**Background**

A marine archaeology institute maps wrecks and harbour floors from small boats. Divers are slow, and a tether snags on wreckage. The institute's own workshop will build a small untethered underwater survey drone that hovers over a site, photographs it and follows survey lines.

**Goals**

- Work at 100 m depth.
- Survey for four hours per charge at an average 110 W. Existing chargers serve 22.2 V packs.
- Hold station in a current of 0.75 m/s from ahead or 0.4 m/s from abeam.
- After a leak or computer failure, surface from 100 m within three minutes.
- With thrust off, float up slowly and lie within 5° of level. At the surface, the top stands 100 mm clear for satellite and radio reception.
- Two people exchange the battery on a wet deck within five minutes, without opening the electronics.
- A swimmer can stop all thrust with a pull of at most 25 N. Navigation and radio stay alive.

**Constraints**

- Ten vehicles a year.
- At most 1,150 mm long, 720 mm wide and 600 mm high, to fit the van's rack.
- At most 40 kg, lifted by two people. Either lifting point must bear the whole weight if the other bearer slips.
- Projecting structure takes a 100 N push by hand.
- Salt water, outdoors, -2 to 40 °C, IP68.
- It carries the institute's instruments. A Doppler log (92 mm across) and an acoustic modem (50 mm across, 80 mm long), both on M16 x 1.5 stems, need a clear view down. A camera (40 mm across, 78 mm long) looks down at the bow between two lamps on M10 studs. An echo sounder 62 mm across also looks down.
- Workshop cost below EUR 15,000 each, without instruments and navigation computer.

# The design

**Thrust first**

I don't know the drag of an open vehicle, so I take the worst box that the brief allows and a drag coefficient of 1. From ahead, 0.72 x 0.60 m at 0.75 m/s gives 0.5 x 1,025 x 0.432 x 0.563 = 125 N. From abeam, 1.15 x 0.60 m at 0.4 m/s gives 57 N.

A 76 mm propeller in a 78 mm throat should give about 40 N for 0.35 N m at 3,600 rpm. Four such units lie level at the corners, toed by an angle. At 45° they give only 113 N ahead, and at 20° only 55 N sideways. At 30° they give 4 x 40 x cos 30° = 139 N ahead and 80 N sideways. Their lines pass 325 mm from the centre, so they also turn the vehicle with about 52 N m.

The leak case sets the lift. Two upright units push 80 N against a 1.15 x 0.72 m plan, which gives 0.43 m/s and 230 s from 100 m: too slow. Four push 160 N, for 0.61 m/s and 163 s. Four also control pitch and roll. So there are eight thrusters, all of the same parts but for the hand of the propeller: four right and four left, to cancel their torques.

**Eight motors in the sea**

A dry motor needs a shaft seal against 1 MPa, eight times over. I flood the motors instead. The stator is potted, and the shaft runs in two PEEK bushes wetted by the sea, so no rotating seal can leak. A bought 220 KV outrunner makes 9.55 / 220 = 0.043 N m per amp, so 0.35 N m takes 8 A of its 12 A. The propeller sits directly on the bell, without gears.

Duct, motor base, cones and propeller are sintered in PA12. At 80 thrusters a year moulds would not pay, and the duct's curved wall, pad and spokes come out in one piece. Powder printing can't hold the 0.5 mm air gap, so a turned stainless tube carries both bush seats and the stator's spigot.

**Two pressure vessels, one frame**

One vessel for everything would mean opening a 260 mm seal on a wet deck at every battery change. I separate them. The electronics go in an upright drum 280 mm across. A long horizontal tube would have no flat face for a 92 mm Doppler log; the drum's floor gives one looking down, and its lid takes the mast.

At 100 m the pressure is 1.0 MPa. The drum's wall is 10 mm at the ends and 5.5 mm where it is relieved, so the hoop stress is 1.0 x 140 / 5.5 = 25 MPa. The covers work harder. The lid is 14 mm thick, and 18 mm round the mast's bore. A plate held at 135 mm radius sees about 2 x 1.24 x (135 / 18)² = 140 MPa at that hole, half the yield of 6061-T6, and at most 1.24 x (135 / 14)² = 115 MPa in the thinner part, away from the sensors' holes. Each cover has two radial O-rings. The speed controllers are screwed to the floor, which the sea cools.

The battery is a 24 Ah pack at 22.2 V, 533 Wh. It lies in a 160 mm aluminium hull astern, which slides between two acetal guides and over two saddles. Two stainless pins in a dock enter the hull's nose block 19 mm before the connector's nose reaches its socket, so a cold hand needn't aim. One thumb screw locks the hull. The pack gives current only when its switch is on and a short pilot pin is home, so the connector mates dead.

The frame is two laser-cut decks of 3 mm 5052, 54 mm apart. Stacked as one 6 mm plate they would have 18 mm³ of stiffness per mm of width; apart they have 2 x 3 x 28.5² = 4,870, as far as the 20 posts, the thruster plates and the guides carry the shear. The drum's belt is trapped between the decks, and the lift thrusters blow through openings in both. Rails of square and oblong tube run aft beside the hull and carry the stern saddle, the stop switch and a locator pinger.

Each handle is a PA12 arch on posts 152 mm apart. With 40 kg on one, 392 N, the bar sees at most 392 x 152 / 4 = 14.9 N m, about 22 MPa. The centre of mass lies some 70 mm aft of the mast, so the handles stand there too. Abreast of the mast they would leave the stern to each bearer's other hand, and it would drop if that hand slipped. Without the battery hull, about 7 kg, the centre of mass moves some 80 mm forward, so the vehicle is lifted only with the hull in.

**Floating level**

Foam fills the spaces between the decks and wraps the front of the drum. It is a rigid PVC of 200 kg/m³ that crushes at 3 MPa, three times the working pressure. It is routed and painted, which suits ten sets a year.

The battery astern must be balanced. Four stainless plates at the bow, 2.4 kg together, do it. That is dead weight, and the price of a battery that slides out at the stern. Thin shims at the bow and under both quarters set the final trim in the sea.

With 0.4 kg of spare lift, a 60 mm mast rises until 390 cm³ is out of the water, which is about 135 mm with its slightly wider cap. The mast stands 198 mm above the lid, so that works, and it keeps the compass away from the motor currents.

**Power, stop and leaks**

A contactor feeds eight fused controllers. Its coil also needs a reed switch on the starboard upper rail, held closed by a magnet in a key. A swipe or a tug at the cord takes the key off against a ball detent. That drops the contactor and leaves computer and radio on their own supply.

On a leak the contactor stays closed and a microcontroller drives the lift thrusters up. A 0.5 mm hole lets in about 12 mm of water meanwhile, and the power board stands 20 mm above the floor. At 5° of tilt the water rises by another 110 x tan 5° = 10 mm near the wall, to 22 mm, and sockets on top of the controllers would start at 11 mm. So the controllers are potted together with their leads, and the phase leads plug in at the thrusters' penetrators, 34 mm above the floor.

All eight thrusters at full torque need 8 x 132 = 1,056 W at the shafts, at least 48 A. The fuse is 50 A and the continuous limit 40 A, so the computer must ration full thrust. Either group of four alone stays within the limit.

Each thruster cable runs to its own potted penetrator in the drum's wall. The connectors, penetrators, motors, controllers and sensors are bought.

**Building and servicing**

Thrusters are built at the bench and screwed to their plates. Posts, guides and thrusters go on the lower deck, then drum, floats and upper deck. The drum's floor comes up from below with controllers and sensors on it. The electronics tray goes in from above, and the lid closes over it. For service, the tray lifts out as one unit. A lift thruster drops out through the lower deck.

**Check against the brief**

- Depth 100 m and IP68: to be tested under pressure, vessel by vessel; the stresses above leave a factor of about two, and about 1.6 at the edges of the lid's sensor holes (3 x 73 - 42 = 177 MPa).
- Salt water, -2 to 40 °C: to be tested. Anodising, 316 fasteners and four zinc anodes serve it.
- Four hours at 110 W from a 22.2 V pack: met with a new, warm pack, 533 / 110 = 4.8 h; cold and age eat into that margin. Whether it still gives 440 Wh at -2 °C isn't shown; its maker must say. The speed that 110 W buys is to be measured.
- Current: 139 N against 125 N, and 80 N against 57 N; to be tested, since the level jets wash over the floats and lose some thrust, and the oncoming water takes more. If too little is left, the propeller must change.
- Surfacing in three minutes: 163 s calculated, 9% inside the limit on a guessed drag; to be tested, and it depends on firmware. If it is slower, the lift thrusters must run faster. They must also run on at the surface, since the water let in, about 0.6 kg, outweighs the spare lift. If the microcontroller fails, that lift alone takes 17 minutes: missed, and open until a second controller can drive the thrusters.
- Floating up at about 0.1 m/s, level within 5° and top 100 mm clear: to be tested. The centre of buoyancy lies only about 13 mm above the centre of mass, so small errors tilt it.
- Battery exchange: to be timed. Nothing on the vehicle catches the hull as it leaves the stern saddle, so the chocks include one that stands astern and bears it until it is wholly out. It is 300 mm long and hollowed 25 mm deep for the hull, and a lath joins it to the chocks under the rails. None of these is in the model yet.
- Stop pull: 9 to 18 N estimated; to be tested. Navigation and radio stay alive: met, by their own supply.
- Size: met, 1,018 x 640 x 520 mm; the pinger's lanyard hangs some 25 mm further aft.
- Mass: about 36 kg estimated, to be weighed.
- Lifting: to be proof-tested. The handle sees only 22 MPa at 40 x 9.81 = 392 N, but decks and posts share the load. Hanging from one handle, the vehicle rolls and pulls it sideways; that load is still to be worked out. The handles stand abreast of the centre of mass, so the stern needs no second hand. Without the battery hull the bow would drop, so the hull stays in for lifting.
- 100 N push: met downward on the rails, with 100 x 221 / 1,075 = 21 MPa in the lower ones and 100 x 313 / 1,438 = 22 MPa in the upper (yield 170 MPa), and at the mast's top, with 100 x 198 / 2,015 = 10 MPa in its foot (yield 276 MPa); sideways on the rails, and on thrusters, skids and bow carrier, it is to be worked out and tested.
- Instruments: met; they are drawn at the brief's sizes, and nothing stands beneath them. The modem stands lower than the skids, so ashore the vehicle must lie on chocks 150 mm high.
- Cost: not costed; a priced parts list is due before release. One thruster design used eight times, flooded motors, laser-cut decks and no moulds serve it.

design.py (build123d, millimetres) builds the pieces and their assembly, and ends with product, the parts list, where each made piece names the folder of its shop programs. Its other words: bodies: what moves as one, the first standing still; joins: how the copies of a body hold; joints: a tree, each at 0 in the pose drawn; stops: copies that meet at the end of a range; followers: pushed along until they touch; cables: drawn only; order: each copy with the way it comes from, and how far; show: about six seconds of the product at work; yearly: how many are made in a year; spec: the ratings, loads, sizes and flows of such a product; drives: what moves each axis; balances: it walks, flies, swims or balances; harnesses: wires and cables with their ends, holds and runs, cut to length. Part 1 of 4:

FILE: design.py
"""Hovering underwater survey drone: open frame, eight flooded thrusters, slide-in battery hull."""
from math import cos, sin, tan, atan, radians, degrees, pi, sqrt

from build123d import *


# Heights count from the top of the upper deck, x forward from the mast, y to port.
DECK_Z = 218  # upper deck above the tip of the acoustic modem
SIDES = (-1, 1)  # starboard, port
CORNERS = [(1, -1), (1, 1), (-1, 1), (-1, -1)]

# Threads
PITCH = {3: 0.5, 4: 0.7, 5: 0.8, 6: 1, 10: 1.5, 16: 1.5, 20: 1.5, 32: 1.5}
CLEAR = {3: 3.4, 4: 4.5, 5: 5.5}
TAP_RUNOUT = 3  # tap drill beyond the thread
FRAME_THREAD = 16  # depth of the frame's M5 threads
FRAME_HOLE, WIDE_HOLE, CLINCH_HOLE = 5.8, 6.5, 6.4  # laser-cut holes for M5
PILOT = 2.3  # for 2.9 thread-forming screws
PRINT_PLAY = 0.5  # across a slip fit in sintered nylon

# Thruster: z along the jet, the pad toward +x
DUCT_D, DUCT_L, THROAT_D = 100, 50, 78
HUB_D, NOSE_Z, TAIL_Z = 41, -64, 48
PAD_X, PAD_PITCH, PAD_W = 53, 19, 28  # standard thruster pad: four M3 on a 19 mm square
BASE_Z0, BASE_Z1 = -29, -17
ARM_R, ARM_W, ARM_T, ARM_Z0, ARM_Z1 = 44.5, 8, 3, -22, -12
ARM_SCREW_R, ARM_SCREW_Z = 47.3, -17.5
SEAT_Z, SEAT_T = 14.5, 3  # tail cone seat
NOSE_SCREW_R, NOSE_GRIP = 15, 5
TUBE_D, TUBE_Z, STATOR_BORE = 11.9, 2, 12  # bearing tube: it centres the stator, with room for the bond
TUBE_SHANK, TUBE_FLANGE, BUSH_LEAD = 9.5, 15, 0.3  # its knurled shank is bonded into the base, which lies between its flange and the outer bush's
SHAFT_D, BUSH_D, BUSH_L, BUSH_FLANGE, END_PLAY = 5, 7, 5, 1, 0.2
BUSH_BORE, SHAFT_FLAT, SHAFT_FLAT_L = 5.05, 2.1, 4  # wet running fit; notch for the collar's set screw
STATOR_D, STATOR_Z, STATOR_L = 28, -15, 16
BELL_D, BELL_Z, BELL_T, PROP_SCREW_R = 35, 8, 4, 9
COLLAR_D, COLLAR_L = 11, 6
LEAD_R, LEAD_Z, LEAD_TURN, LEAD_RAKE = 12, -21, 45, 20  # where the motor's cable leaves
PROP_D, PROP_PITCH, PROP_END, BLADES = 76, 76, 3, 3  # about 40 N for 0.35 N m at 3600 rpm
BLADE_ROWS = [(15, 20, 3), (23, 26, 2.6), (31, 31, 2.2), (39, 30, 1.8)]  # radius, chord, thickness
BLADE_EDGE = 0.8  # lens section, alike ahead and astern

# Thruster stations
LEVEL_X, LEVEL_Y, THRUSTER_Z, TOE = 191, 265, -38, 30
LIFT_ALONG, LIFT_IN = 73, 96  # lift thruster, from its level neighbour
PLATE_W, PLATE_T, PLATE_SCREWS, PLATE_EYE = 50, 10, 34, 8

# Frame
DECK_T, GAP = 3, 54
GAP_Z0, GAP_Z1, UNDER_Z = -DECK_T - GAP, -DECK_T, -2 * DECK_T - GAP
MID_Z = UNDER_Z / 2
BOW_X, STERN_X, FORK_X, FORK_Y, WING_Y = 356, -390, -219, 77, 258
BAY_X, BAY_Y = 349, 58  # recess in the bow for the instruments
POST_D = 12
HANDLE_X, HANDLE_Y = -70, 184  # abreast of the centre of mass
HANDLE_PITCH, HANDLE_L, HANDLE_H, HANDLE_W, HANDLE_GRIP, HANDLE_BAR, HANDLE_LEG = 152, 184, 54, 20, 7, 15, 31
GUIDE_X0, GUIDE_X1, GUIDE_Y, GUIDE_BACK, GUIDE_T, GUIDE_PLAY = -385, -175, 87, 94, 18, 1
SADDLE_X, SADDLE_T, SADDLE_EAR, SADDLE_W, SADDLE_PLAY = -375, 15, 25, 196, 0.5
STERN_SADDLE_X, STERN_SADDLE_H, STERN_SADDLE_BELLY, STERN_SADDLE_SCREWS, STERN_SADDLE_THREAD = -525, 22, 10, 11, 12
DOCK_L, DOCK_W, DOCK_SLOT, DOCK_RELIEF, DOCK_PLAY, DOCK_SCREW = 28, 130, 48, 11, 0.1, (-157, 34)
DOCK_PIN_D, DOCK_PIN_PLAY, DOCK_PIN_PITCH, DOCK_PIN_L, DOCK_PIN_TAPER, DOCK_PIN_TIP = 12, 0.3, 100, 38, 8, 6
DOCK_SEAT, DOCK_SEAT_PLAY, DOCK_GRIP, DOCK_THREAD = 18, 0.05, 6, 12  # the pins' seats in the dock
BLOCK_H, BLOCK_EDGE, BLOCK_FUNNEL, BLOCK_GRIP, BLOCK_SLOT, BLOCK_MOUTH_D, BLOCK_MOUTH_L = 44, 1, 2.5, 8, 2, 38, 16  # the hull's nose block
GUSSET_FEET, GUSSET_BOLTS, GUSSET_FOOT, GUSSET_T = (-270, -236), (-288, -262), 30, 8
GUIDE_SCREWS = (SADDLE_X, *GUSSET_FEET, -185)
BEND_R = 4
RAIL_WALL, PLUG_HEAD, PLUG_DEEP = 2, 4, 13
UP_RAIL_X0, UP_RAIL_X1, UP_RAIL_Y, UP_RAIL_Z, UP_RAIL_W, UP_RAIL_H = -525, -254, 90, 40, 20, 30
UP_RAIL_TOP = UP_RAIL_Z + UP_RAIL_H / 2
LOW_RAIL_X0, LOW_RAIL_X1, LOW_RAIL_Y, LOW_RAIL_W, LOW_RAIL_SCREWS = -546, -270, 162, 25, (-325, -285)
LOW_RAIL_Z = UNDER_Z - LOW_RAIL_W / 2
DRAIN_D, DRAIN_X, ACCESS_D = 6, -495, 8.5  # the rails flood and drain
STAY_X0, STAY_X1, STAY_W, STAY_T, STAY_SLOPE, STAY_KNEE, STAY_END = -274, -125, 12, 2, 26, 22, 8
STRAP_TURN, TIE_W, TIE_T, TIE_SLOT = 28, 4.8, 1.3, 3.5

# Electronics housing
HOUSING_D, HOUSING_BORE, HOUSING_Z0, HOUSING_Z1 = 280, 260, -120, 88
BELT_D, BELT_FLAT = 292, 141  # the belt that the decks clamp
HOUSING_RELIEF = (-6, 44, 4.5, 10)  # the wall is bored thinner between the ports: from, to, depth, ramp
LID_T, FLOOR_T, LID_RECESS, RIM_EDGE = 16, 18, 20, 1
RIM_SCREWS, RIM_SCREW_R, RIM_GRIP, RIM_NOTCH, RIM_THREAD = 8, 135, 7, 10, 11
SPIGOT_L, SPIGOT_WALL, SPIGOT_PLAY = 18, 6, 0.16
CORD, GROOVES = 3, (5.5, 12)  # two radial O-rings, 20% squeeze
LEAD_IN, LEAD_IN_R, EDGE = 2, 0.7, 0.5  # 20 degree lead-in for O-rings; broken edges
PRY_D, PRY_IN, PRY_H, PRY_TURNS = 20, 3, 2, (100, -80)  # opposite scallops under a cover's rim, for levering it off square
SPOT_R, SPOT_D, PORT_D = 139.5, 19.6, 10.2  # M10 penetrator: plain hole, face O-ring and a nut inside
PORT_NUT_R, PORT_FLAT_H, PORT_FLAT_RUNOUT = 130.3, 24, 20  # flat seats for the nuts, milled in the bore
PORT_SEAT_X, PORT_SEAT_W, PORT_SEAT_H = 122, 76, 20
PORT_TURN, PAIR_R, PAIR_PITCH = 45, 137, 32  # the thrusters' ports stand in pairs on four flats
LOW_PORT_Z, STOP_PORT_Z, BOW_PORT_PITCH = -86, 57, 28
PENETRATOR_L, PENETRATOR_STUB = 20, 25
VENT_AT, DEPTH_AT, PUCK_D, PUCK_H, SENSOR_STUB = (-51, -95), (104, 28), 48, 18, 28
SENSOR_HOLE, PEG_D, PEG_L, PEG_HOLE, PEG_R, DVL_PEG_R = 16.2, 4, 4, 4.1, 19, 38  # M16 fitting: plain hole, a peg that clocks it, a nut inside
DVL_AT, DVL_D, DVL_H = (-84, 0), 92, 22
MODEM_AT, MODEM_D = (104, 0), 50
BELLY_Z, LID_Z = HOUSING_Z0 - FLOOR_T, HOUSING_Z1 + LID_T
SKID_L, SKID_H, SKID_T, SKID_Y, SKID_SCREW_X, SKID_GRIP, BELLY_THREAD = 250, 22, 15, 57, 95, 12, 10
FOOT_X, FOOT_D, FOOT_DROP, FOOT_THREAD = 114, 22, 14, 14
ANODE_X, ANODE_Y, ANODE_D, ANODE_H = 48, 34, 26, 31

# Mast
MAST_D, MAST_BORE, MAST_H, MAST_FOOT = 60, 52, 160, 12
MAST_SPIGOT, MAST_THREAD, MAST_STUB, MAST_WAY = 36, 32, 12, 20
LID_WEB = LID_T + SPIGOT_L - LID_RECESS
LID_BOSS_D, LID_BOSS = 90, 4  # stiffens the lid round the mast's bore
MAST_SEAT = LID_WEB + LID_BOSS
MAST_NECK, MAST_RELIEF_D, MAST_RELIEF_W = 2 - MAST_SEAT, 29.6, 3
MAST_CORD, MAST_GROOVES, COLLAR_GROOVES = 2, (5, 10), (12, 17)
MAST_COLLAR_D, MAST_COLLAR_H, MAST_COLLAR_SPIGOT = 62, 9, 22
# The compass is clocked to the bow by a dowel in the lid, and by screws at uneven turns, so that collar and aerial fit one way only
MAST_LOCK_Z, MAST_LOCK_DEEP, MAST_LOCK_W, MAST_LOCK_TURNS = 5, 1, 3.2, (0, 110, 250)
MAST_POCKET_D, MAST_PEG_R, MAST_PEG_SEAT = 3.1, 24, 6
MAST_POCKET_POINT = MAST_POCKET_D / 2 / tan(radians(59))
COLLAR_WAY, AERIAL_SCREW_R, AERIAL_THREAD = 16, 11.5, 10
MAST_MOUTH = 7.5  # relieved, so that the O-rings pass the set screws' holes uncut
CAP_H, CAP_TOP, CAP_EDGE = 29, 8, 3
CAP_SEAT_D, CAP_BORE, CAP_PLAY = 44, 33, 0.3  # the cap's spigot has room to warm and swell
COLLAR_FLOOR = MAST_COLLAR_H - MAST_COLLAR_SPIGOT - 1

# Battery hull
HULL_D, HULL_BORE, HULL_X0, HULL_X1 = 160, 148, -540, -236
HULL_CAP_T, HULL_SCREWS, HULL_SCREW_R, HULL_GRIP, HULL_NOTCH, HULL_THREAD, HULL_CHAMFER = 14, 6, 77.2, 8, 8, 10, 5
HULL_NOSE = HULL_X1 + HULL_CAP_T
CAP_THREAD, FRONT_WEB, REAR_WEB = 7.5, 18, 15
HULL_LAND, HULL_RELIEF, HULL_RAMP = 50, 3, 10
HULL_VENT_AT, HULL_SWITCH_AT, HULL_ANODE_AT, HULL_PROBE_R = (52, 14), (-52, 14), (0, -52), 61  # on the caps
BLOCK_L = -HULL_NOSE - BELT_FLAT - DOCK_L
LUG_W, LUG_PITCH, LUG_Z, LUG_H, LUG_L, LUG_SLOT, LATCH_X = 44, 26, 19, 28, 38, 8, -198
LUG_TIP, LUG_RISE = 13, 15  # its tip is turned up to ride onto the deck
GRIP_SPAN, GRIP_CLEAR, GRIP_LEG, GRIP_BAR, GRIP_W, GRIP_FOOT = 104, 38, 18, 16, 24, 14  # upright; its opening takes a gloved hand
GRIP_PITCH = GRIP_SPAN + GRIP_LEG
PACK_L, PACK_W, PACK_H, PACK_R = 180, 104, 84, 12
PACK_PLUS, PACK_MINUS, FUSE_H = (18, 0), (-18, 0), 20
PACK_SOCKETS = {"auxiliary": (18, -22), "data": (-18, -22), "switch": (-38, 8)}
CRADLE_POCKET, CRADLE_T, CRADLE_R, CRADLE_WAY_Y, CRADLE_WAY = 18, 3, HULL_BORE / 2 - 0.3, 54, (60, 16)
CUSHION_L, CUSHION_W, CUSHION_T, CUSHION_FITTED = 70, 10, 6, 4  # take up the pack's tolerance
RING_LUG_T = 1.2  # under each terminal nut
CONNECTOR_D, SOCKET_D, CONNECTOR_L, CONNECTOR_NOSE_D, CONNECTOR_NOSE_L, CONNECTOR_PILOT, CONNECTOR_STUB = 36, 34, 40, 26, 20, 24, 20
FLANGE_W, FLANGE_T, FLANGE_PITCH, FLANGE_THREAD, SHORT_RUNOUT = 46, 6, 36, 7.5, 1.5  # of both connector halves

# Floats
RING_R0, RING_R1, RING_AHEAD, RING_X, RING_H, RING_EDGE, RING_SEAM = 142, 184, 24, 48, 51, 12, 3
FLANK_OUTLINE = [(-46, 150), (-112, 103), (-112, 278), (-70, 286), (98, 286), (130, 274), (134, 244), (112, 200), (112, 103), (46, 150)]
FLANK_STEP_X, FLANK_STEP_Y, FLANK_STEP = 97, 243, 6
BOW_OUTLINE = [(272, 66), (272, 180), (355, 150), (355, 66)]
STERN_OUTLINE = [(-270, 97), (-270, 184), (-300, 184), (-388, 150), (-388, 97)]
FLOAT_HOLE = 13.5  # a painted float slips over posts that are already screwed down

# Bow instruments and fittings
CAMERA_AT, CAMERA_D, CAMERA_L, CAMERA_RIM, CAMERA_GLAND = (373, 0), 40, 78, 3, 20
CAMERA_EAR_R, CAMERA_EAR_W, CAMERA_EAR_TURN = 27, 10, 120  # two screws through its rim keep its heading
CAMERA_WAY_AT, CAMERA_WAY_L, CAMERA_WAY_W, CAMERA_WAY_R = (280, -26), 74, 50, 10  # the camera passes the upper deck on its potted cable
LAMPS_AT, LAMP_D, LAMP_L, LAMP_NECK, LAMP_STUD, LAMP_LEAD_Z = [(368, -40), (396, 30)], 24, 36, 10, 19, -8  # the neck is an M10 stud, with a nut on the carrier
CARRIER_T, CARRIER_PLAY, CARRIER_SCREWS = 12, 0.2, [(338, -28), (338, 28)]
CARRIER_OUTLINE = [(328, -40), (356, -54), (382, -54), (401, -16), (401, 8), (410, 18), (410, 44), (328, 44)]
ALTIMETER_AT, ALTIMETER_D, ALTIMETER_H, ALTIMETER_SCREWS = (338, -72), 62, 20, [(-16, 16), (6, 18)]
BEACON_X, BEACON_Y, BEACON_D, BEACON_L, BEACON_BODY, BEACON_TIES = 230, 80, 24, 70, 43, (12, 30)
BEACON_PLATE_X, BEACON_PLATE_W, BEACON_PLATE_Y0, BEACON_PLATE_Y1, BEACON_SCREW_Y, BEACON_SCREWS = 262, 64, 2, 102, 22, (38, 22)
SWITCH_X0, SWITCH_X1, SWITCH_W, SWITCH_H, SWITCH_SOLE, SWITCH_SCREWS, REED_Z = -432, -378, 26, 32, 8, (-422, -390), 21
KEY_X, KEY_L, KEY_H, REED_BOOT = -450, 30, 24, 8
MAGNET_SUNK = 1  # the magnet lies under epoxy
KEY_RAIL_X, KEY_RAIL_NECK, KEY_RAIL_HEAD, KEY_RAIL_H = -4, 6, 12, 6  # the key rides on a T-rail, and a tug or a swipe takes it off to either side
KEY_EYE_AT, KEY_EYE_D, KEY_TAB_L, KEY_TAB_H, KEY_TAB_T = (-17.5, 5), 3, 6, 28, 4  # the pull cord leaves low on the tab, in line with the rail
DETENT_D, DETENT_L, DETENT_RIM, DETENT_BALL, DETENT_STROKE, DETENT_Z, DETENT_GAP = 6, 7, 1, 5, 1.6, 12, 0.3  # all that holds the key, with about 15 N
DETENT_X = KEY_X + KEY_L / 2 + DETENT_GAP
SLEEVE_X0, SLEEVE_X1, SLEEVE_D, SLEEVE_BOLT_X, SLEEVE_FLAT = -546, -504, 42, -514, 19
PINGER_D, PINGER_L, PINGER_SEAT, PINGER_SCREW_Z = 30, 70, 15, 56
FENDER_X = -425
FENDER_ROWS = [(-66, 4, 3), (-50, 10, 10), (-24, 12, 13), (0, 12, 13), (16, 10, 10), (33, 4, 5)]  # x, half width, height
# Trim, in sea water: plates at the bow level the vehicle against its battery; shims at the bow and both quarters set lift, pitch and roll
TRIM_L, TRIM_W, TRIM_T, TRIM_PITCH, TRIM_AT, TRIM_ABOVE, TRIM_BELOW = 120, 80, 8, 92, (264, 0), 1, 3
SHIM_L, SHIM_W, SHIM_T, SHIM_AT, BOW_SHIMS, QUARTER_SHIMS = 110, 40, 2, (-330, 123), 2, (3, 1)

# Electronics
ESC_R, ESC_L, ESC_W, ESC_H, ESC_EARS, EAR_T = 98, 40, 24, 11, 32, 2
ESC_TURNS = [-67.5, 67.5, 112.5, -112.5, -22.5, 22.5, 157.5, -157.5]
BOARD_T, INNER_THREAD = 1.6, 7.5
POWER_D, POWER_HOLE_R, FEED_AT, FEED_PITCH, FEED_H = 144, 46, (-22, 0), 18, 6
POWER_LIFT = 20  # above the 12 mm of water that a 0.5 mm leak lets in on the way up from 100 m
FUSE_PITCH, FUSE_ROWS, TRAY_WINDOW = 17.5, 45, (72, 57)  # two rows of four blade fuses, which are pulled through the tray's window
FEED_PIN_PITCH, FEED_PIN_HOLE = 4.435, 1.85  # the feed terminal's footprint
PILLAR_R, PILLAR_H, PILLAR_THREAD = 84, 70, 9.5
TRAY_D, TRAY_FLATS, TRAY_T = 240, 220, 3
TRAY_Z = HOUSING_Z0 + PILLAR_H + TRAY_T
TRAY_WAYS, TRAY_WAY_D, TRAY_TIE = [(-80, -56), (80, -56)], 20, (94, 44, 90)
CONTROL_AT, CONTROL_L, CONTROL_W, CONTROL_HOLES, CONTROL_ACCESS = (0, -61), 136, 62, (126, 52), 9
COMPUTER_AT, COMPUTER_SIZE, COMPUTER_EARS = (0, 66), (96, 66, 38), (104, 44)
IMU_AT, IMU_SIZE, IMU_EARS = (62, 4), (36, 30, 22), 38
CONTACTOR_AT, CONTACTOR_SIZE, CONTACTOR_EARS, STUD_PITCH = (-58, 2), (40, 38, 26), 46, 22
DESICCANT_AT, DESICCANT_SIZE, DESICCANT_EARS = (-82, 52), (24, 36, 12), 44
LEAK_AT, PROBE_SIZE, PROBE_GAP = (0, -106), (20, 10, 4), 1  # the probe's edge above the floor
STALK_T, STALK_FACE, STALK_TAB, STALK_EAR = 4, -2, 25, 17
STALK_L = PILLAR_H + TRAY_T - PROBE_GAP

ON = (Align.CENTER, Align.CENTER, Align.MIN)
UNDER = (Align.CENTER, Align.CENTER, Align.MAX)
UP, DOWN, FORE, AFT = (0, 0, 1), (0, 0, -1), (1, 0, 0), (-1, 0, 0)


def polar(r, turn):
    return r * cos(radians(turn)), r * sin(radians(turn))


def ring_of(r, count, start=0):
    return [polar(r, start + 360 * k / count) for k in range(count)]


def grid(centre, dx, dy):
    return [(centre[0] + sx * dx / 2, centre[1] + sy * dy / 2) for sx, sy in CORNERS]


def across(centre, pitch):
    return [(centre[0], centre[1] + s * pitch / 2) for s in SIDES]


def both_sides(points):
    return [(x, s * y) for s in SIDES for x, y in points]


def station(sx, sy, along, inboard):
    """A point measured from a level thruster: along its axis toward the bow or stern, and inboard of it."""
    c, s = polar(1, TOE)
    return sx * (LEVEL_X + along * c - inboard * s), sy * (LEVEL_Y - along * s - inboard * c)


PLATE_POINTS = [station(*c, along + s * PLATE_SCREWS / 2, inboard) for along, inboard in
                ((0, PAD_X + PLATE_T / 2), (LIFT_ALONG, LIFT_IN - PAD_X - PLATE_T / 2)) for c in CORNERS for s in SIDES]
STRAP_R = polar(RING_AHEAD, STRAP_TURN)[0] + sqrt(RING_R1 ** 2 - polar(RING_AHEAD, STRAP_TURN)[1] ** 2)
BOW_POSTS = [(286, 158), (338, 134)]
RAIL_POSTS = [(x, LOW_RAIL_Y) for x in LOW_RAIL_SCREWS]
HANDLE_POSTS = [(HANDLE_X + s * HANDLE_PITCH / 2, HANDLE_Y) for s in SIDES]
FLANK_POSTS = [(s * 76, 246) for s in SIDES]  # tie the decks' edges together
STAY_POSTS = [(STAY_X1, UP_RAIL_Y)]
PLAIN_POSTS = [*FLANK_POSTS, (216, 46), *BOW_POSTS]
FRAME_ANODE_AT = BOW_POSTS[0]  # under the port bow
POSTS = both_sides(PLAIN_POSTS + STAY_POSTS + HANDLE_POSTS + RAIL_POSTS)
GUIDE_POINTS = [(x, GUIDE_Y) for x in GUIDE_SCREWS]
CABLE_TIES = {1: (128, 196, 200), -1: (-88, 232, -10)}  # x, y, heading of the level thrusters' cables to port
BOW_TIES = [(217, k * BOW_PORT_PITCH, 180) for k in (-1, 1, 0)]
ALTIMETER_TIE, TRIM_POINTS = (240, -72, 180), across(TRIM_AT, TRIM_PITCH)
SHIM_POINTS = [(SHIM_AT[0] + s * TRIM_PITCH / 2, SHIM_AT[1]) for s in SIDES]
STERN_HOLES = RAIL_POSTS + SHIM_POINTS
FLANK_HOLES = [HANDLE_POSTS[1], *FLANK_POSTS, CABLE_TIES[-1][:2]]  # the handle's aft post stands clear of the float; the last hole clears a cable tie
ESC_POINTS = [tuple((Rot(0, 0, turn) * Pos(ESC_R, s * ESC_EARS / 2)).position)[:2] for turn in ESC_TURNS for s in SIDES]
POWER_POINTS, PILLAR_POINTS = ring_of(POWER_HOLE_R, 4, 45), ring_of(PILLAR_R, 4, 45)
CONTROL_POINTS, FEED_POINTS = grid(CONTROL_AT, *CONTROL_HOLES), across(FEED_AT, FEED_PITCH)
ACCESS_POINTS = [(x - CONTROL_AT[0], y - CONTROL_AT[1]) for x, y in PILLAR_POINTS[2:]]  # two of the tray's screws pass through the control board
FLANGE_POINTS = grid((0, 0), FLANGE_PITCH, FLANGE_PITCH)
DOCK_PINS = [(s * DOCK_PIN_PITCH / 2, 0) for s in SIDES]
LUG_POINTS, GRIP_POINTS = [(s * LUG_PITCH / 2, LUG_Z - MID_Z) for s in SIDES], across((0, 0), GRIP_PITCH)
LID_PEGS = [(x + PEG_R, y) for x, y in (VENT_AT, DEPTH_AT)]
AERIAL_POINTS = [polar(AERIAL_SCREW_R, turn) for turn in MAST_LOCK_TURNS]
FLOOR_PEGS = [(x + r, y) for (x, y), r in ((DVL_AT, DVL_PEG_R), (MODEM_AT, PEG_R))]
UNIT_POINTS = (grid(COMPUTER_AT, *COMPUTER_EARS) + across(IMU_AT, IMU_EARS) + across(CONTACTOR_AT, CONTACTOR_EARS)
               + across(DESICCANT_AT, DESICCANT_EARS) + [(LEAK_AT[0] + STALK_EAR, LEAK_AT[1])])
SKID_POINTS, ANODE_POINTS = grid((0, 0), 2 * SKID_SCREW_X, 2 * SKID_Y), both_sides([(ANODE_X, ANODE_Y)])
CARRIER_BORES = [(CAMERA_AT, CAMERA_D), *[(centre, LAMP_NECK) for centre in LAMPS_AT]]
CAMERA_SCREWS = [(CAMERA_AT[0] + x, CAMERA_AT[1] + y) for x, y in ring_of(CAMERA_EAR_R, 2, CAMERA_EAR_TURN)]
BEACON_POINTS = grid((BEACON_PLATE_X, BEACON_SCREW_Y), *BEACON_SCREWS)


# ---------------------------------------------------------------- features

def bore(d, depth):
    Cylinder(d / 2, depth, align=UNDER, mode=Mode.SUBTRACT)


def tapped(d, depth, runout=TAP_RUNOUT):
    bore(d, depth)
    bore(d - PITCH[d], depth + runout)


def outline(points, radius=0, plane=Plane.XY):
    area = sum(a[0] * b[1] - b[0] * a[1] for a, b in zip(points, [*points[1:], points[0]]))
    with BuildSketch(plane) as sketch:
        Polygon(*(points if area > 0 else points[::-1]), align=None)
        if radius:
            fillet(sketch.vertices(), radius)
    return sketch.sketch


def half_section(points):
    return outline(points, plane=Plane.XZ)


def hexagon(flats, z=0):
    with BuildSketch(Plane.XY.offset(z)) as sketch:
        RegularPolygon(flats / 2, 6, major_radius=False)
    return sketch.sketch


def groove_size(seal_bore, cord):
    """Root diameter and width of a static radial O-ring groove."""
    return seal_bore - 1.6 * cord, 1.4 * cord


def groove(seal_bore, cord, z):
    root, width = groove_size(seal_bore, cord)
    return half_section([(root / 2, z - width / 2), (seal_bore / 2, z - width / 2), (seal_bore / 2, z + width / 2), (root / 2, z + width / 2)])


def relief_section(d, z0, z1, depth, ramp):
    return [(d / 2, z1), (d / 2 + depth, z1 - ramp), (d / 2 + depth, z0 + ramp), (d / 2, z0)]


def seal_bore_section(d, z0, z1, relief=None):
    r = d / 2
    return [(r + LEAD_IN_R, z1), (r, z1 - LEAD_IN), *(relief_section(d, *relief) if relief else []), (r, z0 + LEAD_IN), (r + LEAD_IN_R, z0)]


def face_seal(ring_bore, cord):
    """The groove under a screw-in fitting's head."""
    r = ring_bore / 2
    return half_section([(r - 0.2 * cord, 0), (r + 1.2 * cord, 0), (r + 1.2 * cord, 0.8 * cord), (r - 0.2 * cord, 0.8 * cord)])


def spigot_section(seal_bore, play, grooved=False):
    """A mast joint's spigot, from its tip up to z = 0; a groove takes three set screws."""
    r, root = (seal_bore - play) / 2, seal_bore / 2 - MAST_LOCK_DEEP
    z0, z1 = [s * MAST_LOCK_W / 2 - MAST_LOCK_Z for s in SIDES]
    return [(r - LEAD_IN_R, -MAST_COLLAR_SPIGOT), (r, LEAD_IN - MAST_COLLAR_SPIGOT), *[(r, z0), (root, z0), (root, z1), (r, z1)] * grooved, (r, 0)]


def locked_mouth_section(seal_bore, top):
    return [(seal_bore / 2 + LEAD_IN_R, top), *seal_bore_section(seal_bore, 0, top - MAST_MOUTH)[:2]]


def end_cover(d, seal_bore, thick, recess, edge, screws, screw_r, screw, grip, notch):
    """A flange on z = 0 with its sealing spigot below, and screw notches in its rim."""
    r, inner = (seal_bore - SPIGOT_PLAY) / 2, seal_bore / 2 - SPIGOT_WALL
    with BuildPart() as cover:
        revolve(half_section([(0, thick), (d / 2 - edge, thick), (d / 2, thick - edge), (d / 2, 0), (r, 0), (r, LEAD_IN - SPIGOT_L),
                              (r - LEAD_IN_R, -SPIGOT_L), (inner, -SPIGOT_L), (inner, recess - SPIGOT_L), (0, recess - SPIGOT_L)]), Axis.Z)
        for z in GROOVES:
            revolve(groove(seal_bore, CORD, -z), Axis.Z, mode=Mode.SUBTRACT)
        with BuildSketch(Plane.XY.offset(grip)):
            with PolarLocations(screw_r + notch / 2, screws):
                SlotCenterToCenter(notch, notch)
        extrude(amount=thick, mode=Mode.SUBTRACT)
        with Locations(*[(x, y, grip) for x, y in ring_of(screw_r, screws)]):
            bore(CLEAR[screw], grip)
        with Locations(*[(*polar((d + PRY_D) / 2 - PRY_IN, turn), PRY_H) for turn in PRY_TURNS]):
            bore(PRY_D, PRY_H)
    return cover.part


# ---------------------------------------------------------------- thruster

def make_duct():
    r, throat, half = DUCT_D / 2, THROAT_D / 2, DUCT_L / 2
    with BuildPart() as duct:
        with BuildSketch(Plane.XZ):
            with BuildLine():
                ThreePointArc((r - 5, -half), (r - 1.5, 1.3 - half), (r, 5 - half))
                ThreePointArc((r, 5 - half), (r - 1, 3), (r - 5, half))
                Polyline((r - 5, half), (throat + 2.5, half), (throat, 10), (throat, -10))
                ThreePointArc((throat, -10), (throat + 1.5, -18.5), (r - 5, -half))
            make_face()
        revolve(axis=Axis.Z)
        with BuildSketch(Plane.YZ.offset(PAD_X)):
            RectangleRounded(PAD_W, PAD_W, 4.5)
        extrude(amount=throat + 3 - PAD_X)
        with Locations((0, 0, SEAT_Z)):
            Cylinder(HUB_D / 2, half - SEAT_Z, align=ON)
            with PolarLocations((HUB_D / 2 + throat + 3) / 2, 4):
                Box(throat + 5 - HUB_D / 2, 2.4, half - SEAT_Z - 1, align=ON)
            Cylinder(HUB_D / 2 - 2.5, half - SEAT_Z - SEAT_T, align=ON, mode=Mode.SUBTRACT)
        with Locations((0, 0, half)):
            bore(CLEAR[3], SEAT_T)
            with PolarLocations(NOSE_SCREW_R - 3, 2):  # the tail cone's pegs
                bore(4.8, SEAT_T)
        with Locations((0, 0, ARM_Z1)), PolarLocations(ARM_R - 4.8, 4):  # recesses for the arms
            Box(10, ARM_W + PRINT_PLAY, half, align=UNDER, mode=Mode.SUBTRACT)
        with Locations((0, 0, ARM_SCREW_Z)), PolarLocations(ARM_SCREW_R, 4), Locations(Rot(0, 90, 0)):
            bore(CLEAR[3], 4)
            Cylinder(3, 8, align=ON, mode=Mode.SUBTRACT)
        with Locations(Plane.YZ.offset(PAD_X)), GridLocations(PAD_PITCH, PAD_PITCH, 2, 2):
            bore(4, 7.5)
    return duct.part


def make_motor_base():
    hub, seat = HUB_D / 2, (TUBE_SHANK + PRINT_PLAY) / 2
    with BuildPart() as base:
        revolve(half_section([(seat, BASE_Z0), (hub, BASE_Z0), (hub, BASE_Z1), (seat + EDGE, BASE_Z1), (seat, BASE_Z1 - EDGE)]), Axis.Z)
        for turn in range(0, 360, 90):
            arm = half_section([(hub - 1, BASE_Z0), (ARM_R - 6, ARM_Z0), (ARM_R - 6, ARM_Z1 - 1), (hub - 1, BASE_Z1 - 1)])
            extrude(arm.rotate(Axis.Z, turn), ARM_T / 2, both=True)
        with Locations((0, 0, ARM_Z0)), PolarLocations(ARM_R - 4.5, 4):
            Box(9, ARM_W, ARM_Z1 - ARM_Z0, align=ON)
        with Locations((0, 0, ARM_SCREW_Z)), PolarLocations(ARM_R, 4), Locations(Rot(0, 90, 0)):
            bore(PILOT, 7.5)
        with Locations((0, 0, BASE_Z1)):
            with PolarLocations(NOSE_SCREW_R, 2, LEAD_TURN + 90):
                bore(PILOT, BASE_Z1 - BASE_Z0)
            with PolarLocations(15.7, 1, LEAD_TURN):  # way for the motor's cable
                Box(16, 8, BASE_Z1 - BASE_Z0, align=UNDER, mode=Mode.SUBTRACT)
    return base.part


def make_bearing_tube():  # has both bush seats, H7, and the stator's spigot on one axis
    seat, shank, flange, spigot = BUSH_D / 2, TUBE_SHANK / 2, TUBE_FLANGE / 2, TUBE_D / 2
    with BuildPart() as tube:
        revolve(half_section([(seat, BASE_Z0 + BUSH_LEAD), (seat + BUSH_LEAD, BASE_Z0), (shank - BUSH_LEAD, BASE_Z0), (shank, BASE_Z0 + BUSH_LEAD), (shank, BASE_Z1),
                              (flange, BASE_Z1), (flange, STATOR_Z), (spigot, STATOR_Z), (spigot, TUBE_Z - EDGE), (spigot - EDGE, TUBE_Z),
                              (seat + BUSH_LEAD, TUBE_Z), (seat, TUBE_Z - BUSH_LEAD)]), Axis.Z)
    return tube.part


def make_nose_cone():
    hub = HUB_D / 2
    with BuildPart() as cone:
        with BuildSketch(Plane.XZ):
            with BuildLine():
                Spline((hub, BASE_Z0), (14.5, NOSE_Z + 12), (0, NOSE_Z), tangents=[(0, -1), (-1, 0)])
                Polyline((0, NOSE_Z), (0, BASE_Z0 - 20), (9, BASE_Z0 - 16), (9, BASE_Z0), (hub, BASE_Z0))
            make_face()
        revolve(axis=Axis.Z)
        with Locations((0, 0, BASE_Z0)), PolarLocations(NOSE_SCREW_R, 2, LEAD_TURN + 90):
            bore(CLEAR[3], NOSE_GRIP)
            with Locations((0, 0, -NOSE_GRIP)):
                bore(6.4, 30)
    return cone.part


def make_tail_cone():
    hub, half = HUB_D / 2, DUCT_L / 2
    with BuildPart() as cone:
        with BuildSketch(Plane.XZ):
            with BuildLine():
                ThreePointArc((hub, half), (13.5, half + 13), (2, TAIL_Z))
                Polyline((2, TAIL_Z), (0, TAIL_Z), (0, half), (hub, half))
            make_face()
        revolve(axis=Axis.Z)
        with Locations((0, 0, half)):
            Cylinder(PILOT / 2, 10, align=ON, mode=Mode.SUBTRACT)
            with PolarLocations(NOSE_SCREW_R - 3, 2):
                Cylinder(2, SEAT_T - 0.5, align=UNDER)
    return cone.part


def blade_section(chord, thick):
    a, edge = chord / 2, BLADE_EDGE / 2
    with BuildSketch() as section:
        with BuildLine():
            for s in SIDES:
                ThreePointArc((s * a, s * edge), (0, s * thick / 2), (-s * a, s * edge))
                Line((-s * a, s * edge), (-s * a, -s * edge))
        make_face()
    return section.sketch


def make_right_propeller():
    with BuildPart() as propeller:
        for r, chord, thick in BLADE_ROWS:
            with BuildSketch(Plane.YZ.offset(r)):
                add(blade_section(chord, thick), rotation=degrees(atan(PROP_PITCH / (2 * pi * r))))
        blade = loft()
        for k in range(1, BLADES):
            add(blade.rotate(Axis.Z, 360 * k / BLADES))
        Cylinder(PROP_D / 2, DUCT_L, rotation=(0, 0, 60), mode=Mode.INTERSECT)
        with Locations((0, 0, BELL_Z + PROP_END)):
            Cylinder(HUB_D / 2, BELL_Z + PROP_END - BASE_Z1 - 1, rotation=(0, 0, 60), align=UNDER)
            with PolarLocations(PROP_SCREW_R, 2):
                bore(CLEAR[3], PROP_END)
        with Locations((0, 0, BELL_Z)):
            bore(BELL_D + 0.4, DUCT_L)
    return propeller.part


def make_left_propeller():
    with BuildPart() as propeller:
        mirror(make_right_propeller(), Plane.XZ)
    return propeller.part


def make_stator():  # nine wound teeth under epoxy
    with BuildPart() as stator:
        with BuildSketch(Plane.XY.offset(STATOR_Z)):
            Circle(STATOR_D / 2)
            with PolarLocations(STATOR_D / 2 - 2, 9, LEAD_TURN + 20):
                Rectangle(6, 1, mode=Mode.SUBTRACT)
            Circle(STATOR_BORE / 2, mode=Mode.SUBTRACT)
        extrude(amount=STATOR_L)
        with Locations((0, 0, STATOR_Z)), PolarLocations(LEAD_R - 2, 1, LEAD_TURN):
            Box(4, 7, 10, align=UNDER)
    return stator.part


def make_rotor():  # steel bell, twelve magnets and the shaft
    shaft, inner, boss = SHAFT_D / 2 - 0.02, BELL_Z - BELL_T, TUBE_Z + BUSH_FLANGE + END_PLAY
    tip = BASE_Z0 - BUSH_FLANGE - COLLAR_L - 1.5
    with BuildPart() as rotor:
        revolve(half_section([(0, tip), (shaft - EDGE, tip), (shaft, tip + EDGE), (shaft, boss), (5, boss), (5, inner), (BELL_D / 2 - 1.2, inner),
                              (BELL_D / 2 - 1.2, STATOR_Z), (BELL_D / 2, STATOR_Z), (BELL_D / 2, BELL_Z - EDGE), (BELL_D / 2 - EDGE, BELL_Z), (0, BELL_Z)]), Axis.Z)
        with Locations((0, 0, STATOR_Z)), PolarLocations(STATOR_D / 2 + 1.5, 12):
            Box(2, 6, STATOR_L, align=ON)
        with Locations((0, 0, BELL_Z)), PolarLocations(PROP_SCREW_R, 2):
            bore(3, BELL_T)
        with Locations(radial(SHAFT_FLAT, -90, BASE_Z0 - BUSH_FLANGE - COLLAR_L / 2)):
            Box(SHAFT_D, SHAFT_FLAT_L, 1, align=ON, mode=Mode.SUBTRACT)
    return rotor.part


def make_bush():
    with BuildPart() as bush:
        Cylinder(5.5, BUSH_FLANGE, align=ON)
        Cylinder(BUSH_D / 2, BUSH_L - BUSH_FLANGE, align=UNDER)
        Hole(BUSH_BORE / 2)
    return bush.part


def make_shaft_collar():
    with BuildPart() as collar:
        Cylinder(COLLAR_D / 2, COLLAR_L)
        Hole(SHAFT_D / 2)
        with Locations(Plane.XZ.offset(COLLAR_D / 2)):
            bore(3, COLLAR_D / 2)
    return collar.part


def make_thruster_plate():
    with BuildPart() as plate:
        with Locations((0, MID_Z - THRUSTER_Z)):
            Box(PLATE_W, GAP, PLATE_T, align=ON)
        with GridLocations(PAD_PITCH, PAD_PITCH, 2, 2):
            Hole(CLEAR[3] / 2)
        Hole(PLATE_EYE / 2)
        for z, way in ((GAP_Z1, 1), (GAP_Z0, -1)):
            with Locations(Plane((0, z - THRUSTER_Z, PLATE_T / 2), FORE, (0, way, 0))), GridLocations(PLATE_SCREWS, 0, 2, 1):
                tapped(5, FRAME_THREAD)
    return plate.part


# ---------------------------------------------------------------- frame

def tie_slots(ties):  # a bridge between two slots for each cable tie
    with BuildSketch() as slots:
        with Locations(*[Pos(x, y) * Rot(0, 0, turn) for x, y, turn in ties]), GridLocations(0, 9, 1, 2):
            SlotOverall(10, 4)
    return slots.sketch


def deck_sketch(bow, lift_hole):
    """What both decks share: outline, housing and thruster openings, screw holes."""
    notch = [(102, 31), (44, 31), (30, 52), (-32, 52)]  # round a level thruster: along, inboard
    port = [(BAY_X, BAY_Y - 5), (BOW_X, BAY_Y + 5), *bow, *[station(1, 1, *p) for p in notch], (116, 212), (94, 232), (94, WING_Y), (-122, WING_Y),
            *[station(-1, 1, *p) for p in notch[::-1]], (-300, 187), (STERN_X, 152), (STERN_X, FORK_Y), (FORK_X, FORK_Y)]
    with BuildSketch() as deck:
        add(outline(port + [(x, -y) for x, y in port[::-1]], 3))
        Circle(HOUSING_D / 2 + 0.4, mode=Mode.SUBTRACT)
        with Locations(*[station(*c, LIFT_ALONG, LIFT_IN) for c in CORNERS]):
            Circle(lift_hole / 2, mode=Mode.SUBTRACT)
        with Locations(*POSTS, *PLATE_POINTS, *both_sides([*GUIDE_POINTS, DOCK_SCREW])):
            Circle(FRAME_HOLE / 2, mode=Mode.SUBTRACT)
    return deck.sketch


def make_upper_deck():
    with BuildPart() as deck:
        with BuildSketch():
            add(deck_sketch([(BOW_X, 126), (380, 126), (382, 141)], DUCT_D - 6))
            with Locations(*both_sides([(0, 218)])):  # lightening window outboard of each handle
                RectangleRounded(110, 44, 18, mode=Mode.SUBTRACT)
            with Locations(*both_sides([(312, 102)])):
                RectangleRounded(56, 36, 6, mode=Mode.SUBTRACT)
            with Locations(CAMERA_WAY_AT):  # way for the camera and its cable
                RectangleRounded(CAMERA_WAY_L, CAMERA_WAY_W, CAMERA_WAY_R, mode=Mode.SUBTRACT)
            add(tie_slots(BOW_TIES), mode=Mode.SUBTRACT)
            with Locations(*CARRIER_SCREWS):
                Circle(FRAME_HOLE / 2, mode=Mode.SUBTRACT)
            with Locations((LATCH_X, 0), *BEACON_POINTS):  # M5 clinch nuts
                Circle(CLINCH_HOLE / 2, mode=Mode.SUBTRACT)
            with Locations((BEACON_X + sum(BEACON_TIES) / 2, BEACON_Y)):  # room for the beacon's ties
                RectangleRounded(30, 34, 4, mode=Mode.SUBTRACT)
            for s in SIDES:  # ways for the float straps
                with PolarLocations(STRAP_R + TIE_T / 2, 1, s * STRAP_TURN):
                    SlotOverall(TIE_W + 4, TIE_SLOT, rotation=90, mode=Mode.SUBTRACT)
                with PolarLocations(HOUSING_D / 2, 1, s * STRAP_TURN):
                    RectangleRounded(18, TIE_W + 3, 1.5, mode=Mode.SUBTRACT)
        extrude(amount=DECK_T)
    return deck.part


def make_lower_deck():
    ties = [(x, s * y, s * turn) for x, y, turn in CABLE_TIES.values() for s in SIDES] + [ALTIMETER_TIE]
    with BuildPart() as deck:
        with BuildSketch():
            add(deck_sketch([(BOW_X, 152)], DUCT_D + 7))  # a lift thruster drops out with its pad
            with Locations(ALTIMETER_AT), Locations(*ALTIMETER_SCREWS):
                Circle(FRAME_HOLE / 2, mode=Mode.SUBTRACT)
            with Locations(*TRIM_POINTS):
                Circle(FRAME_HOLE / 2, mode=Mode.SUBTRACT)
            with Locations(*both_sides(SHIM_POINTS)):  # M5 clinch nuts
                Circle(CLINCH_HOLE / 2, mode=Mode.SUBTRACT)
            add(tie_slots(ties), mode=Mode.SUBTRACT)
        extrude(amount=DECK_T)
    return deck.part


def make_beacon_plate():
    with BuildPart() as plate:
        with BuildSketch():
            with Locations((BEACON_PLATE_X, BEACON_PLATE_Y0)):
                RectangleRounded(BEACON_PLATE_W, BEACON_PLATE_Y1 - BEACON_PLATE_Y0, 6, align=(Align.CENTER, Align.MIN))
            with Locations(*BEACON_POINTS):
                Circle(FRAME_HOLE / 2, mode=Mode.SUBTRACT)
            with Locations(*[p for x in BEACON_TIES for p in across((BEACON_X + x, BEACON_Y), BEACON_D + TIE_SLOT)]):
                SlotOverall(TIE_W + 4, TIE_SLOT, mode=Mode.SUBTRACT)
        extrude(amount=DECK_T)
    return plate.part


def make_deck_post():
    with BuildPart() as post:
        Cylinder(POST_D / 2, GAP, align=ON)
        chamfer(post.edges().filter_by(GeomType.CIRCLE), EDGE)
        with Locations(Pos(0, 0, GAP), Rot(180, 0, 0)):
            tapped(5, FRAME_THREAD)
    return post.part


def make_hull_guide():  # lies on its back; the hull slides in its hollow; its play lets the dock steer the nose
    with BuildPart() as guide:
        with Locations(((GUIDE_X0 + GUIDE_X1) / 2, 0)):
            Box(GUIDE_X1 - GUIDE_X0, GAP, GUIDE_T, align=ON)
            with Locations((0, 0, GUIDE_BACK)):
                Cylinder(HULL_D / 2 + GUIDE_PLAY, GUIDE_X1 - GUIDE_X0, rotation=(0, -90, 0), mode=Mode.SUBTRACT)
        with Locations(*[Plane((x, s * GAP / 2, GUIDE_BACK - GUIDE_Y), FORE, (0, s, 0)) for x in GUIDE_SCREWS for s in SIDES]):
            tapped(5, FRAME_THREAD)
    return guide.part


def make_hull_saddle():  # ties the stern fork together, and bears the hull's nose while it slides
    top = UNDER_Z - MID_Z
    with BuildPart() as saddle:
        with BuildSketch() as profile:
            Circle(HULL_D / 2 + 16)
            with Locations((0, top - SADDLE_EAR / 2)):
                Rectangle(SADDLE_W, SADDLE_EAR)
            with Locations((0, top)):
                Rectangle(2 * HULL_D, HULL_D, align=(Align.CENTER, Align.MIN), mode=Mode.SUBTRACT)
            Circle(HULL_D / 2 + SADDLE_PLAY, mode=Mode.SUBTRACT)
            fillet([v for v in profile.vertices() if v.Y < top - 1 and abs(v.X) < GUIDE_Y], 6)
            fillet([v for v in profile.vertices() if v.Y > top - 1 and abs(v.X) < GUIDE_Y], 2)
        extrude(amount=SADDLE_T)
        with Locations(*[Plane((s * GUIDE_Y, top, SADDLE_T / 2), FORE, (0, 1, 0)) for s in SIDES]):
            bore(CLEAR[5], SADDLE_EAR)
    return saddle.part


def make_stern_saddle():  # spans the lower rails, and bears the hull until its nose has left the guides
    half, level = LOW_RAIL_Y - LOW_RAIL_W / 2, LOW_RAIL_Z - MID_Z
    with BuildPart() as saddle:
        with BuildSketch() as profile:
            Circle(HULL_D / 2 + STERN_SADDLE_BELLY)
            with Locations((0, level)):
                Rectangle(2 * half, STERN_SADDLE_H)
            with Locations((0, level + STERN_SADDLE_H / 2)):
                Rectangle(2 * HULL_D, HULL_D, align=(Align.CENTER, Align.MIN), mode=Mode.SUBTRACT)
            Circle(HULL_D / 2, mode=Mode.SUBTRACT)
            fillet([v for v in profile.vertices() if v.Y < level and abs(v.X) < GUIDE_Y], 40)
            fillet([v for v in profile.vertices() if v.Y > level and abs(v.X) < GUIDE_Y], 6)
        extrude(amount=SADDLE_T)
        with Locations(*[Plane((s * half, level, SADDLE_T / 2), (0, 1, 0), (s, 0, 0)) for s in SIDES]), GridLocations(STERN_SADDLE_SCREWS, 0, 2, 1):
            tapped(4, STERN_SADDLE_THREAD)
    return saddle.part


def make_hull_dock():  # centred on the supply plug and set against the belt's flat, it keys the housing, carries the pins and stops the hull
    with BuildPart() as dock:
        Box(DOCK_W, GAP, DOCK_L, align=ON)
        Box(DOCK_SLOT, GAP, DOCK_RELIEF, align=ON, mode=Mode.SUBTRACT)
        Hole((CONNECTOR_D + DOCK_PLAY) / 2)
        with Locations((0, 0, DOCK_L)), Locations(*DOCK_PINS):
            CounterBoreHole(CLEAR[5] / 2, DOCK_PIN_D / 2, DOCK_SEAT)
        with Locations(*DOCK_PINS):
            Cylinder(DOCK_PIN_D / 2, DOCK_L - DOCK_SEAT - DOCK_GRIP, align=ON, mode=Mode.SUBTRACT)
        with Locations(*[Plane((sx * DOCK_SCREW[1], sy * GAP / 2, -DOCK_SCREW[0] - BELT_FLAT), FORE, (0, sy, 0)) for sx, sy in CORNERS]):
            tapped(5, FRAME_THREAD)
    return dock.part


def rail(x0, x1, w, h):
    with BuildPart() as tube:
        with BuildSketch(Plane.YZ.offset(x0)):
            Rectangle(w, h)
            Rectangle(w - 2 * RAIL_WALL, h - 2 * RAIL_WALL, mode=Mode.SUBTRACT)
        extrude(amount=x1 - x0)
    return tube.part


UP_RAIL_HOLES = [(STAY_X0, CLEAR[5]), (SLEEVE_BOLT_X, CLEAR[5]), *[(x, CLEAR[4]) for x in SWITCH_SCREWS]]
LOW_RAIL_HOLES = [(DRAIN_X, DRAIN_D), *[(x, CLEAR[5]) for x in LOW_RAIL_SCREWS]]

def make_upper_rail():
    with BuildPart() as tube:
        add(rail(UP_RAIL_X0, UP_RAIL_X1, UP_RAIL_W, UP_RAIL_H))
        for x, d in UP_RAIL_HOLES:
            with Locations((x, 0)):
                Hole(d / 2)
        with Locations(*[Pos(x, 0) * Rot(90, 0, 0) for x in GUSSET_BOLTS]):
            Hole(CLEAR[5] / 2)
        with Locations(*[(x, 0) for x in SWITCH_SCREWS]):  # the screws' heads pass the lower wall
            bore(ACCESS_D, UP_RAIL_H)
    return tube.part


def make_lower_rail():
    with BuildPart() as tube:
        add(rail(LOW_RAIL_X0, LOW_RAIL_X1, LOW_RAIL_W, LOW_RAIL_W))
        for x, d in LOW_RAIL_HOLES:
            with Locations((x, 0)):
                Hole(d / 2)
        with Locations(Pos(STERN_SADDLE_X, 0) * Rot(90, 0, 0)), GridLocations(0, STERN_SADDLE_SCREWS, 1, 2):  # the saddle's screws, and the key that turns them
            Hole(CLEAR[4] / 2)
    return tube.part


def rail_core(x0, x1, w, h):
    """Fills a rail's front end, so that the bolts don't crush it."""
    with BuildPart() as core:
        with BuildSketch(Plane.YZ.offset(x0)):
            RectangleRounded(w - 2 * RAIL_WALL - PRINT_PLAY, h - 2 * RAIL_WALL - PRINT_PLAY, 1.5)
        extrude(amount=x1 - x0)
    return core.part


def make_upper_rail_core():
    with BuildPart() as core:
        add(rail_core(GUSSET_BOLTS[0] - 10, UP_RAIL_X1, UP_RAIL_W, UP_RAIL_H))
        with Locations(Pos(STAY_X0, 0), *[Pos(x, 0) * Rot(90, 0, 0) for x in GUSSET_BOLTS]):
            Hole(FRAME_HOLE / 2)
    return core.part


def make_lower_rail_core():
    with BuildPart() as core:
        add(rail_core(LOW_RAIL_SCREWS[0] - 10, LOW_RAIL_X1, LOW_RAIL_W, LOW_RAIL_W))
        with Locations(*[(x, 0) for x in LOW_RAIL_SCREWS]):
            Hole(FRAME_HOLE / 2)
    return core.part


def make_rail_plug(w, h):
    with BuildPart() as plug:
        with BuildSketch(Plane.YZ):
            RectangleRounded(w, h, 3)
        extrude(amount=-PLUG_HEAD)
        fillet(plug.faces().sort_by(Axis.X)[0].edges(), 1.6)
        Box(PLUG_DEEP, w - 2 * RAIL_WALL - 2.4, h - 2 * RAIL_WALL - 2.4, align=(Align.MIN, Align.CENTER, Align.CENTER))
        with Locations((PLUG_DEEP / 2, 0)), GridLocations(2.8, 0, 4, 1):  # ribs, as squeezed
            Box(0.9, w - 2 * RAIL_WALL, h - 2 * RAIL_WALL)
    return plug.part


GUSSET_X0, GUSSET_X1 = -279, -226
GUSSET_WEB = [(GUSSET_X1, 0), (GUSSET_X1, 10), (-255, 52), (-295, 52), (-295, 28), (GUSSET_X0, 26), (GUSSET_X0, 0)]
GUSSET_WINDOW = [(-270, 14), (-241, 14), (-253, 30), (-270, 30)]
GUSSET_Y = UP_RAIL_Y + UP_RAIL_W / 2 + GUSSET_T


def make_starboard_gusset():
    with BuildPart() as gusset:
        with BuildSketch(Plane.XZ) as web:
            add(outline(GUSSET_WEB))
            fillet(web.vertices().sort_by_distance((*GUSSET_WEB[-2], 0))[0], 5)
            add(outline(GUSSET_WINDOW, 3.5), mode=Mode.SUBTRACT)
            with Locations(*[(x, UP_RAIL_Z) for x in GUSSET_BOLTS]):
                Circle(CLEAR[5] / 2, mode=Mode.SUBTRACT)
        extrude(amount=-GUSSET_T)
        with Locations((GUSSET_X0, 0)):
            Box(GUSSET_X1 - GUSSET_X0, GUSSET_FOOT, GUSSET_T, align=Align.MIN)
        with Locations(*[(x, GUSSET_Y - GUIDE_Y, GUSSET_T) for x in GUSSET_FEET]):
            bore(FRAME_HOLE, GUSSET_T)
    return gusset.part


def make_port_gusset():
    with BuildPart() as gusset:
        mirror(make_starboard_gusset(), Plane.XZ)
    return gusset.part


def make_rail_stay():
    """Its upper end lies on z = 0, with the bolt at the origin."""
    run, span = UP_RAIL_TOP / tan(radians(STAY_SLOPE)), STAY_X1 - STAY_X0
    shift = STAY_T * tan(radians(STAY_SLOPE / 2))
    under = [(-STAY_END, 0), (STAY_KNEE, 0), (STAY_KNEE + run, -UP_RAIL_TOP), (span + STAY_END, -UP_RAIL_TOP)]
    over = [(x + shift * (k in (1, 2)), z + STAY_T) for k, (x, z) in enumerate(under)]
    with BuildPart() as stay:
        with BuildSketch(Plane.XZ) as side:
            Polygon(*under, *over[::-1], align=None)
            for corner, radius in ((under[1], BEND_R), (over[2], BEND_R), (over[1], BEND_R + STAY_T), (under[2], BEND_R + STAY_T)):
                fillet(side.vertices().sort_by_distance((*corner, 0))[0], radius)
        extrude(amount=STAY_W / 2, both=True)
        with Locations((0, 0), (span, 0)):
            Hole(FRAME_HOLE / 2)
    return stay.part


def make_handle():
    """An arch on two flat feet, with counterbored screw holes."""
    a, b = HANDLE_L / 2, HANDLE_L / 2 - HANDLE_LEG
    with BuildPart() as handle:
        with BuildSketch(Plane.XZ) as side:
            with BuildLine():
                Polyline((-b, 16), (-b, 0), (-a, 0), (-a, HANDLE_GRIP + 3))
                ThreePointArc((-a, HANDLE_GRIP + 3), (0, HANDLE_H), (a, HANDLE_GRIP + 3))
                Polyline((a, HANDLE_GRIP + 3), (a, 0), (b, 0), (b, 16))
                ThreePointArc((b, 16), (0, HANDLE_H - HANDLE_BAR), (-b, 16))
            make_face()
            fillet([v for v in side.vertices() if v.Y > 1], 8)
        extrude(amount=HANDLE_W / 2, both=True)
        fillet([e for e in handle.edges() if abs(e.center().Y) > HANDLE_W / 2 - 0.1 and e.center().Z > 0.1], 4)
        with GridLocations(HANDLE_PITCH, 0, 2, 1), Locations((0, 0, HANDLE_GRIP)):
            bore(CLEAR[5], HANDLE_GRIP)
            Cylinder(4.8, HANDLE_H, align=ON, mode=Mode.SUBTRACT)
    return handle.part


def make_hull_grip():
    height = GRIP_CLEAR + GRIP_BAR
    with BuildPart() as grip:
        with BuildSketch(Plane.YZ):
            RectangleRounded(GRIP_SPAN + 2 * GRIP_LEG, 2 * height, 28)
            RectangleRounded(GRIP_SPAN, 2 * GRIP_CLEAR, 12, mode=Mode.SUBTRACT)
        extrude(amount=GRIP_W / 2, both=True)
        fillet(grip.faces().filter_by(Axis.X).edges(), 5)
        split(bisect_by=Plane.XY)
        with Locations(*GRIP_POINTS), Locations((0, 0, GRIP_FOOT)):
            bore(CLEAR[5], GRIP_FOOT)
            Cylinder(4.8, height, align=ON, mode=Mode.SUBTRACT)
    return grip.part


def trim_plate(length, width, thick):
    with BuildPart() as weight:
        with BuildSketch():
            RectangleRounded(width, length, 6)
            with GridLocations(0, TRIM_PITCH, 1, 2):
                Circle(WIDE_HOLE / 2, mode=Mode.SUBTRACT)
        extrude(amount=thick)
    return weight.part


def make_trim_weight():
    return trim_plate(TRIM_L, TRIM_W, TRIM_T)


def make_trim_shim():
    return trim_plate(SHIM_L, SHIM_W, SHIM_T)


# ---------------------------------------------------------------- floats

def ring_float(edge):
    with BuildPart() as ring:
        with BuildSketch() as plan:
            with Locations((RING_AHEAD, 0)):
                Circle(RING_R1)
            Circle(RING_R0, mode=Mode.SUBTRACT)
            split(bisect_by=Plane.YZ.offset(RING_X))
            fillet(plan.vertices().group_by(Axis.X)[0], 3)
        extrude(amount=RING_H)
        with BuildSketch(Plane.XZ):  # rounded shoulder
            with Locations((RING_AHEAD + edge - RING_R1, RING_H - edge)):
                Rectangle(edge + 1, edge + 1, align=(Align.MAX, Align.MIN))
                Circle(edge, mode=Mode.SUBTRACT)
        revolve(axis=Axis((RING_AHEAD, 0, 0), UP), mode=Mode.SUBTRACT)
    return ring.part


def make_lower_ring_float():
    return ring_float(RING_SEAM)


def make_upper_ring_float():
    return ring_float(RING_EDGE)


def deck_float(points, radius, posts):
    with BuildPart() as block:
        extrude(outline(points, radius), GAP)
        with Locations(*posts):
            Hole(FLOAT_HOLE / 2)
    return block.part


def make_port_flank_float():
    with BuildPart() as block:
        add(deck_float(FLANK_OUTLINE, 14, FLANK_HOLES))
        with BuildSketch():
            add(outline(FLANK_OUTLINE, 14))
            with Locations((FLANK_STEP_X, FLANK_STEP_Y)):
                Rectangle(60, 60, align=Align.MIN, mode=Mode.INTERSECT)
        extrude(amount=-FLANK_STEP)
    return block.part


def make_starboard_flank_float():
    with BuildPart() as block:
        mirror(make_port_flank_float(), Plane.XZ)
    return block.part


def make_bow_float():
    return deck_float(BOW_OUTLINE, 4, BOW_POSTS)


def make_stern_float():
    return deck_float(STERN_OUTLINE, 4, STERN_HOLES)


# ---------------------------------------------------------------- electronics housing and mast

def radial(r, turn, z, aside=0):
    """A face that looks outward from the housing's axis."""
    return Rot(0, 0, turn) * Plane((r, aside, z), (0, 1, 0), FORE).location


PORT_TURNS = [sy * (90 - sx * PORT_TURN) for sx, sy in CORNERS]
SINGLE_PORTS = [(0, LOW_PORT_Z), (180, STOP_PORT_Z)]  # altimeter, stop switch
WALL_PORTS = ([(PAIR_R, turn, LOW_PORT_Z, flank * sx * sy * PAIR_PITCH / 2) for flank in (1, -1) for turn, (sx, sy) in zip(PORT_TURNS, CORNERS)]
              + [(SPOT_R, *port) for port in SINGLE_PORTS])
BOW_PORTS = [(BELT_FLAT, 0, MID_Z, k * BOW_PORT_PITCH) for k in (-1, 1, 0)]
NUT_FLATS = [(turn, LOW_PORT_Z, PAIR_PITCH + SPOT_D) for turn in PORT_TURNS] + [(*port, SPOT_D) for port in SINGLE_PORTS]  # turn, height, length
PORTS = [radial(*port) for port in WALL_PORTS + BOW_PORTS]
BATTERY_PORT = radial(BELT_FLAT, 180, MID_Z)
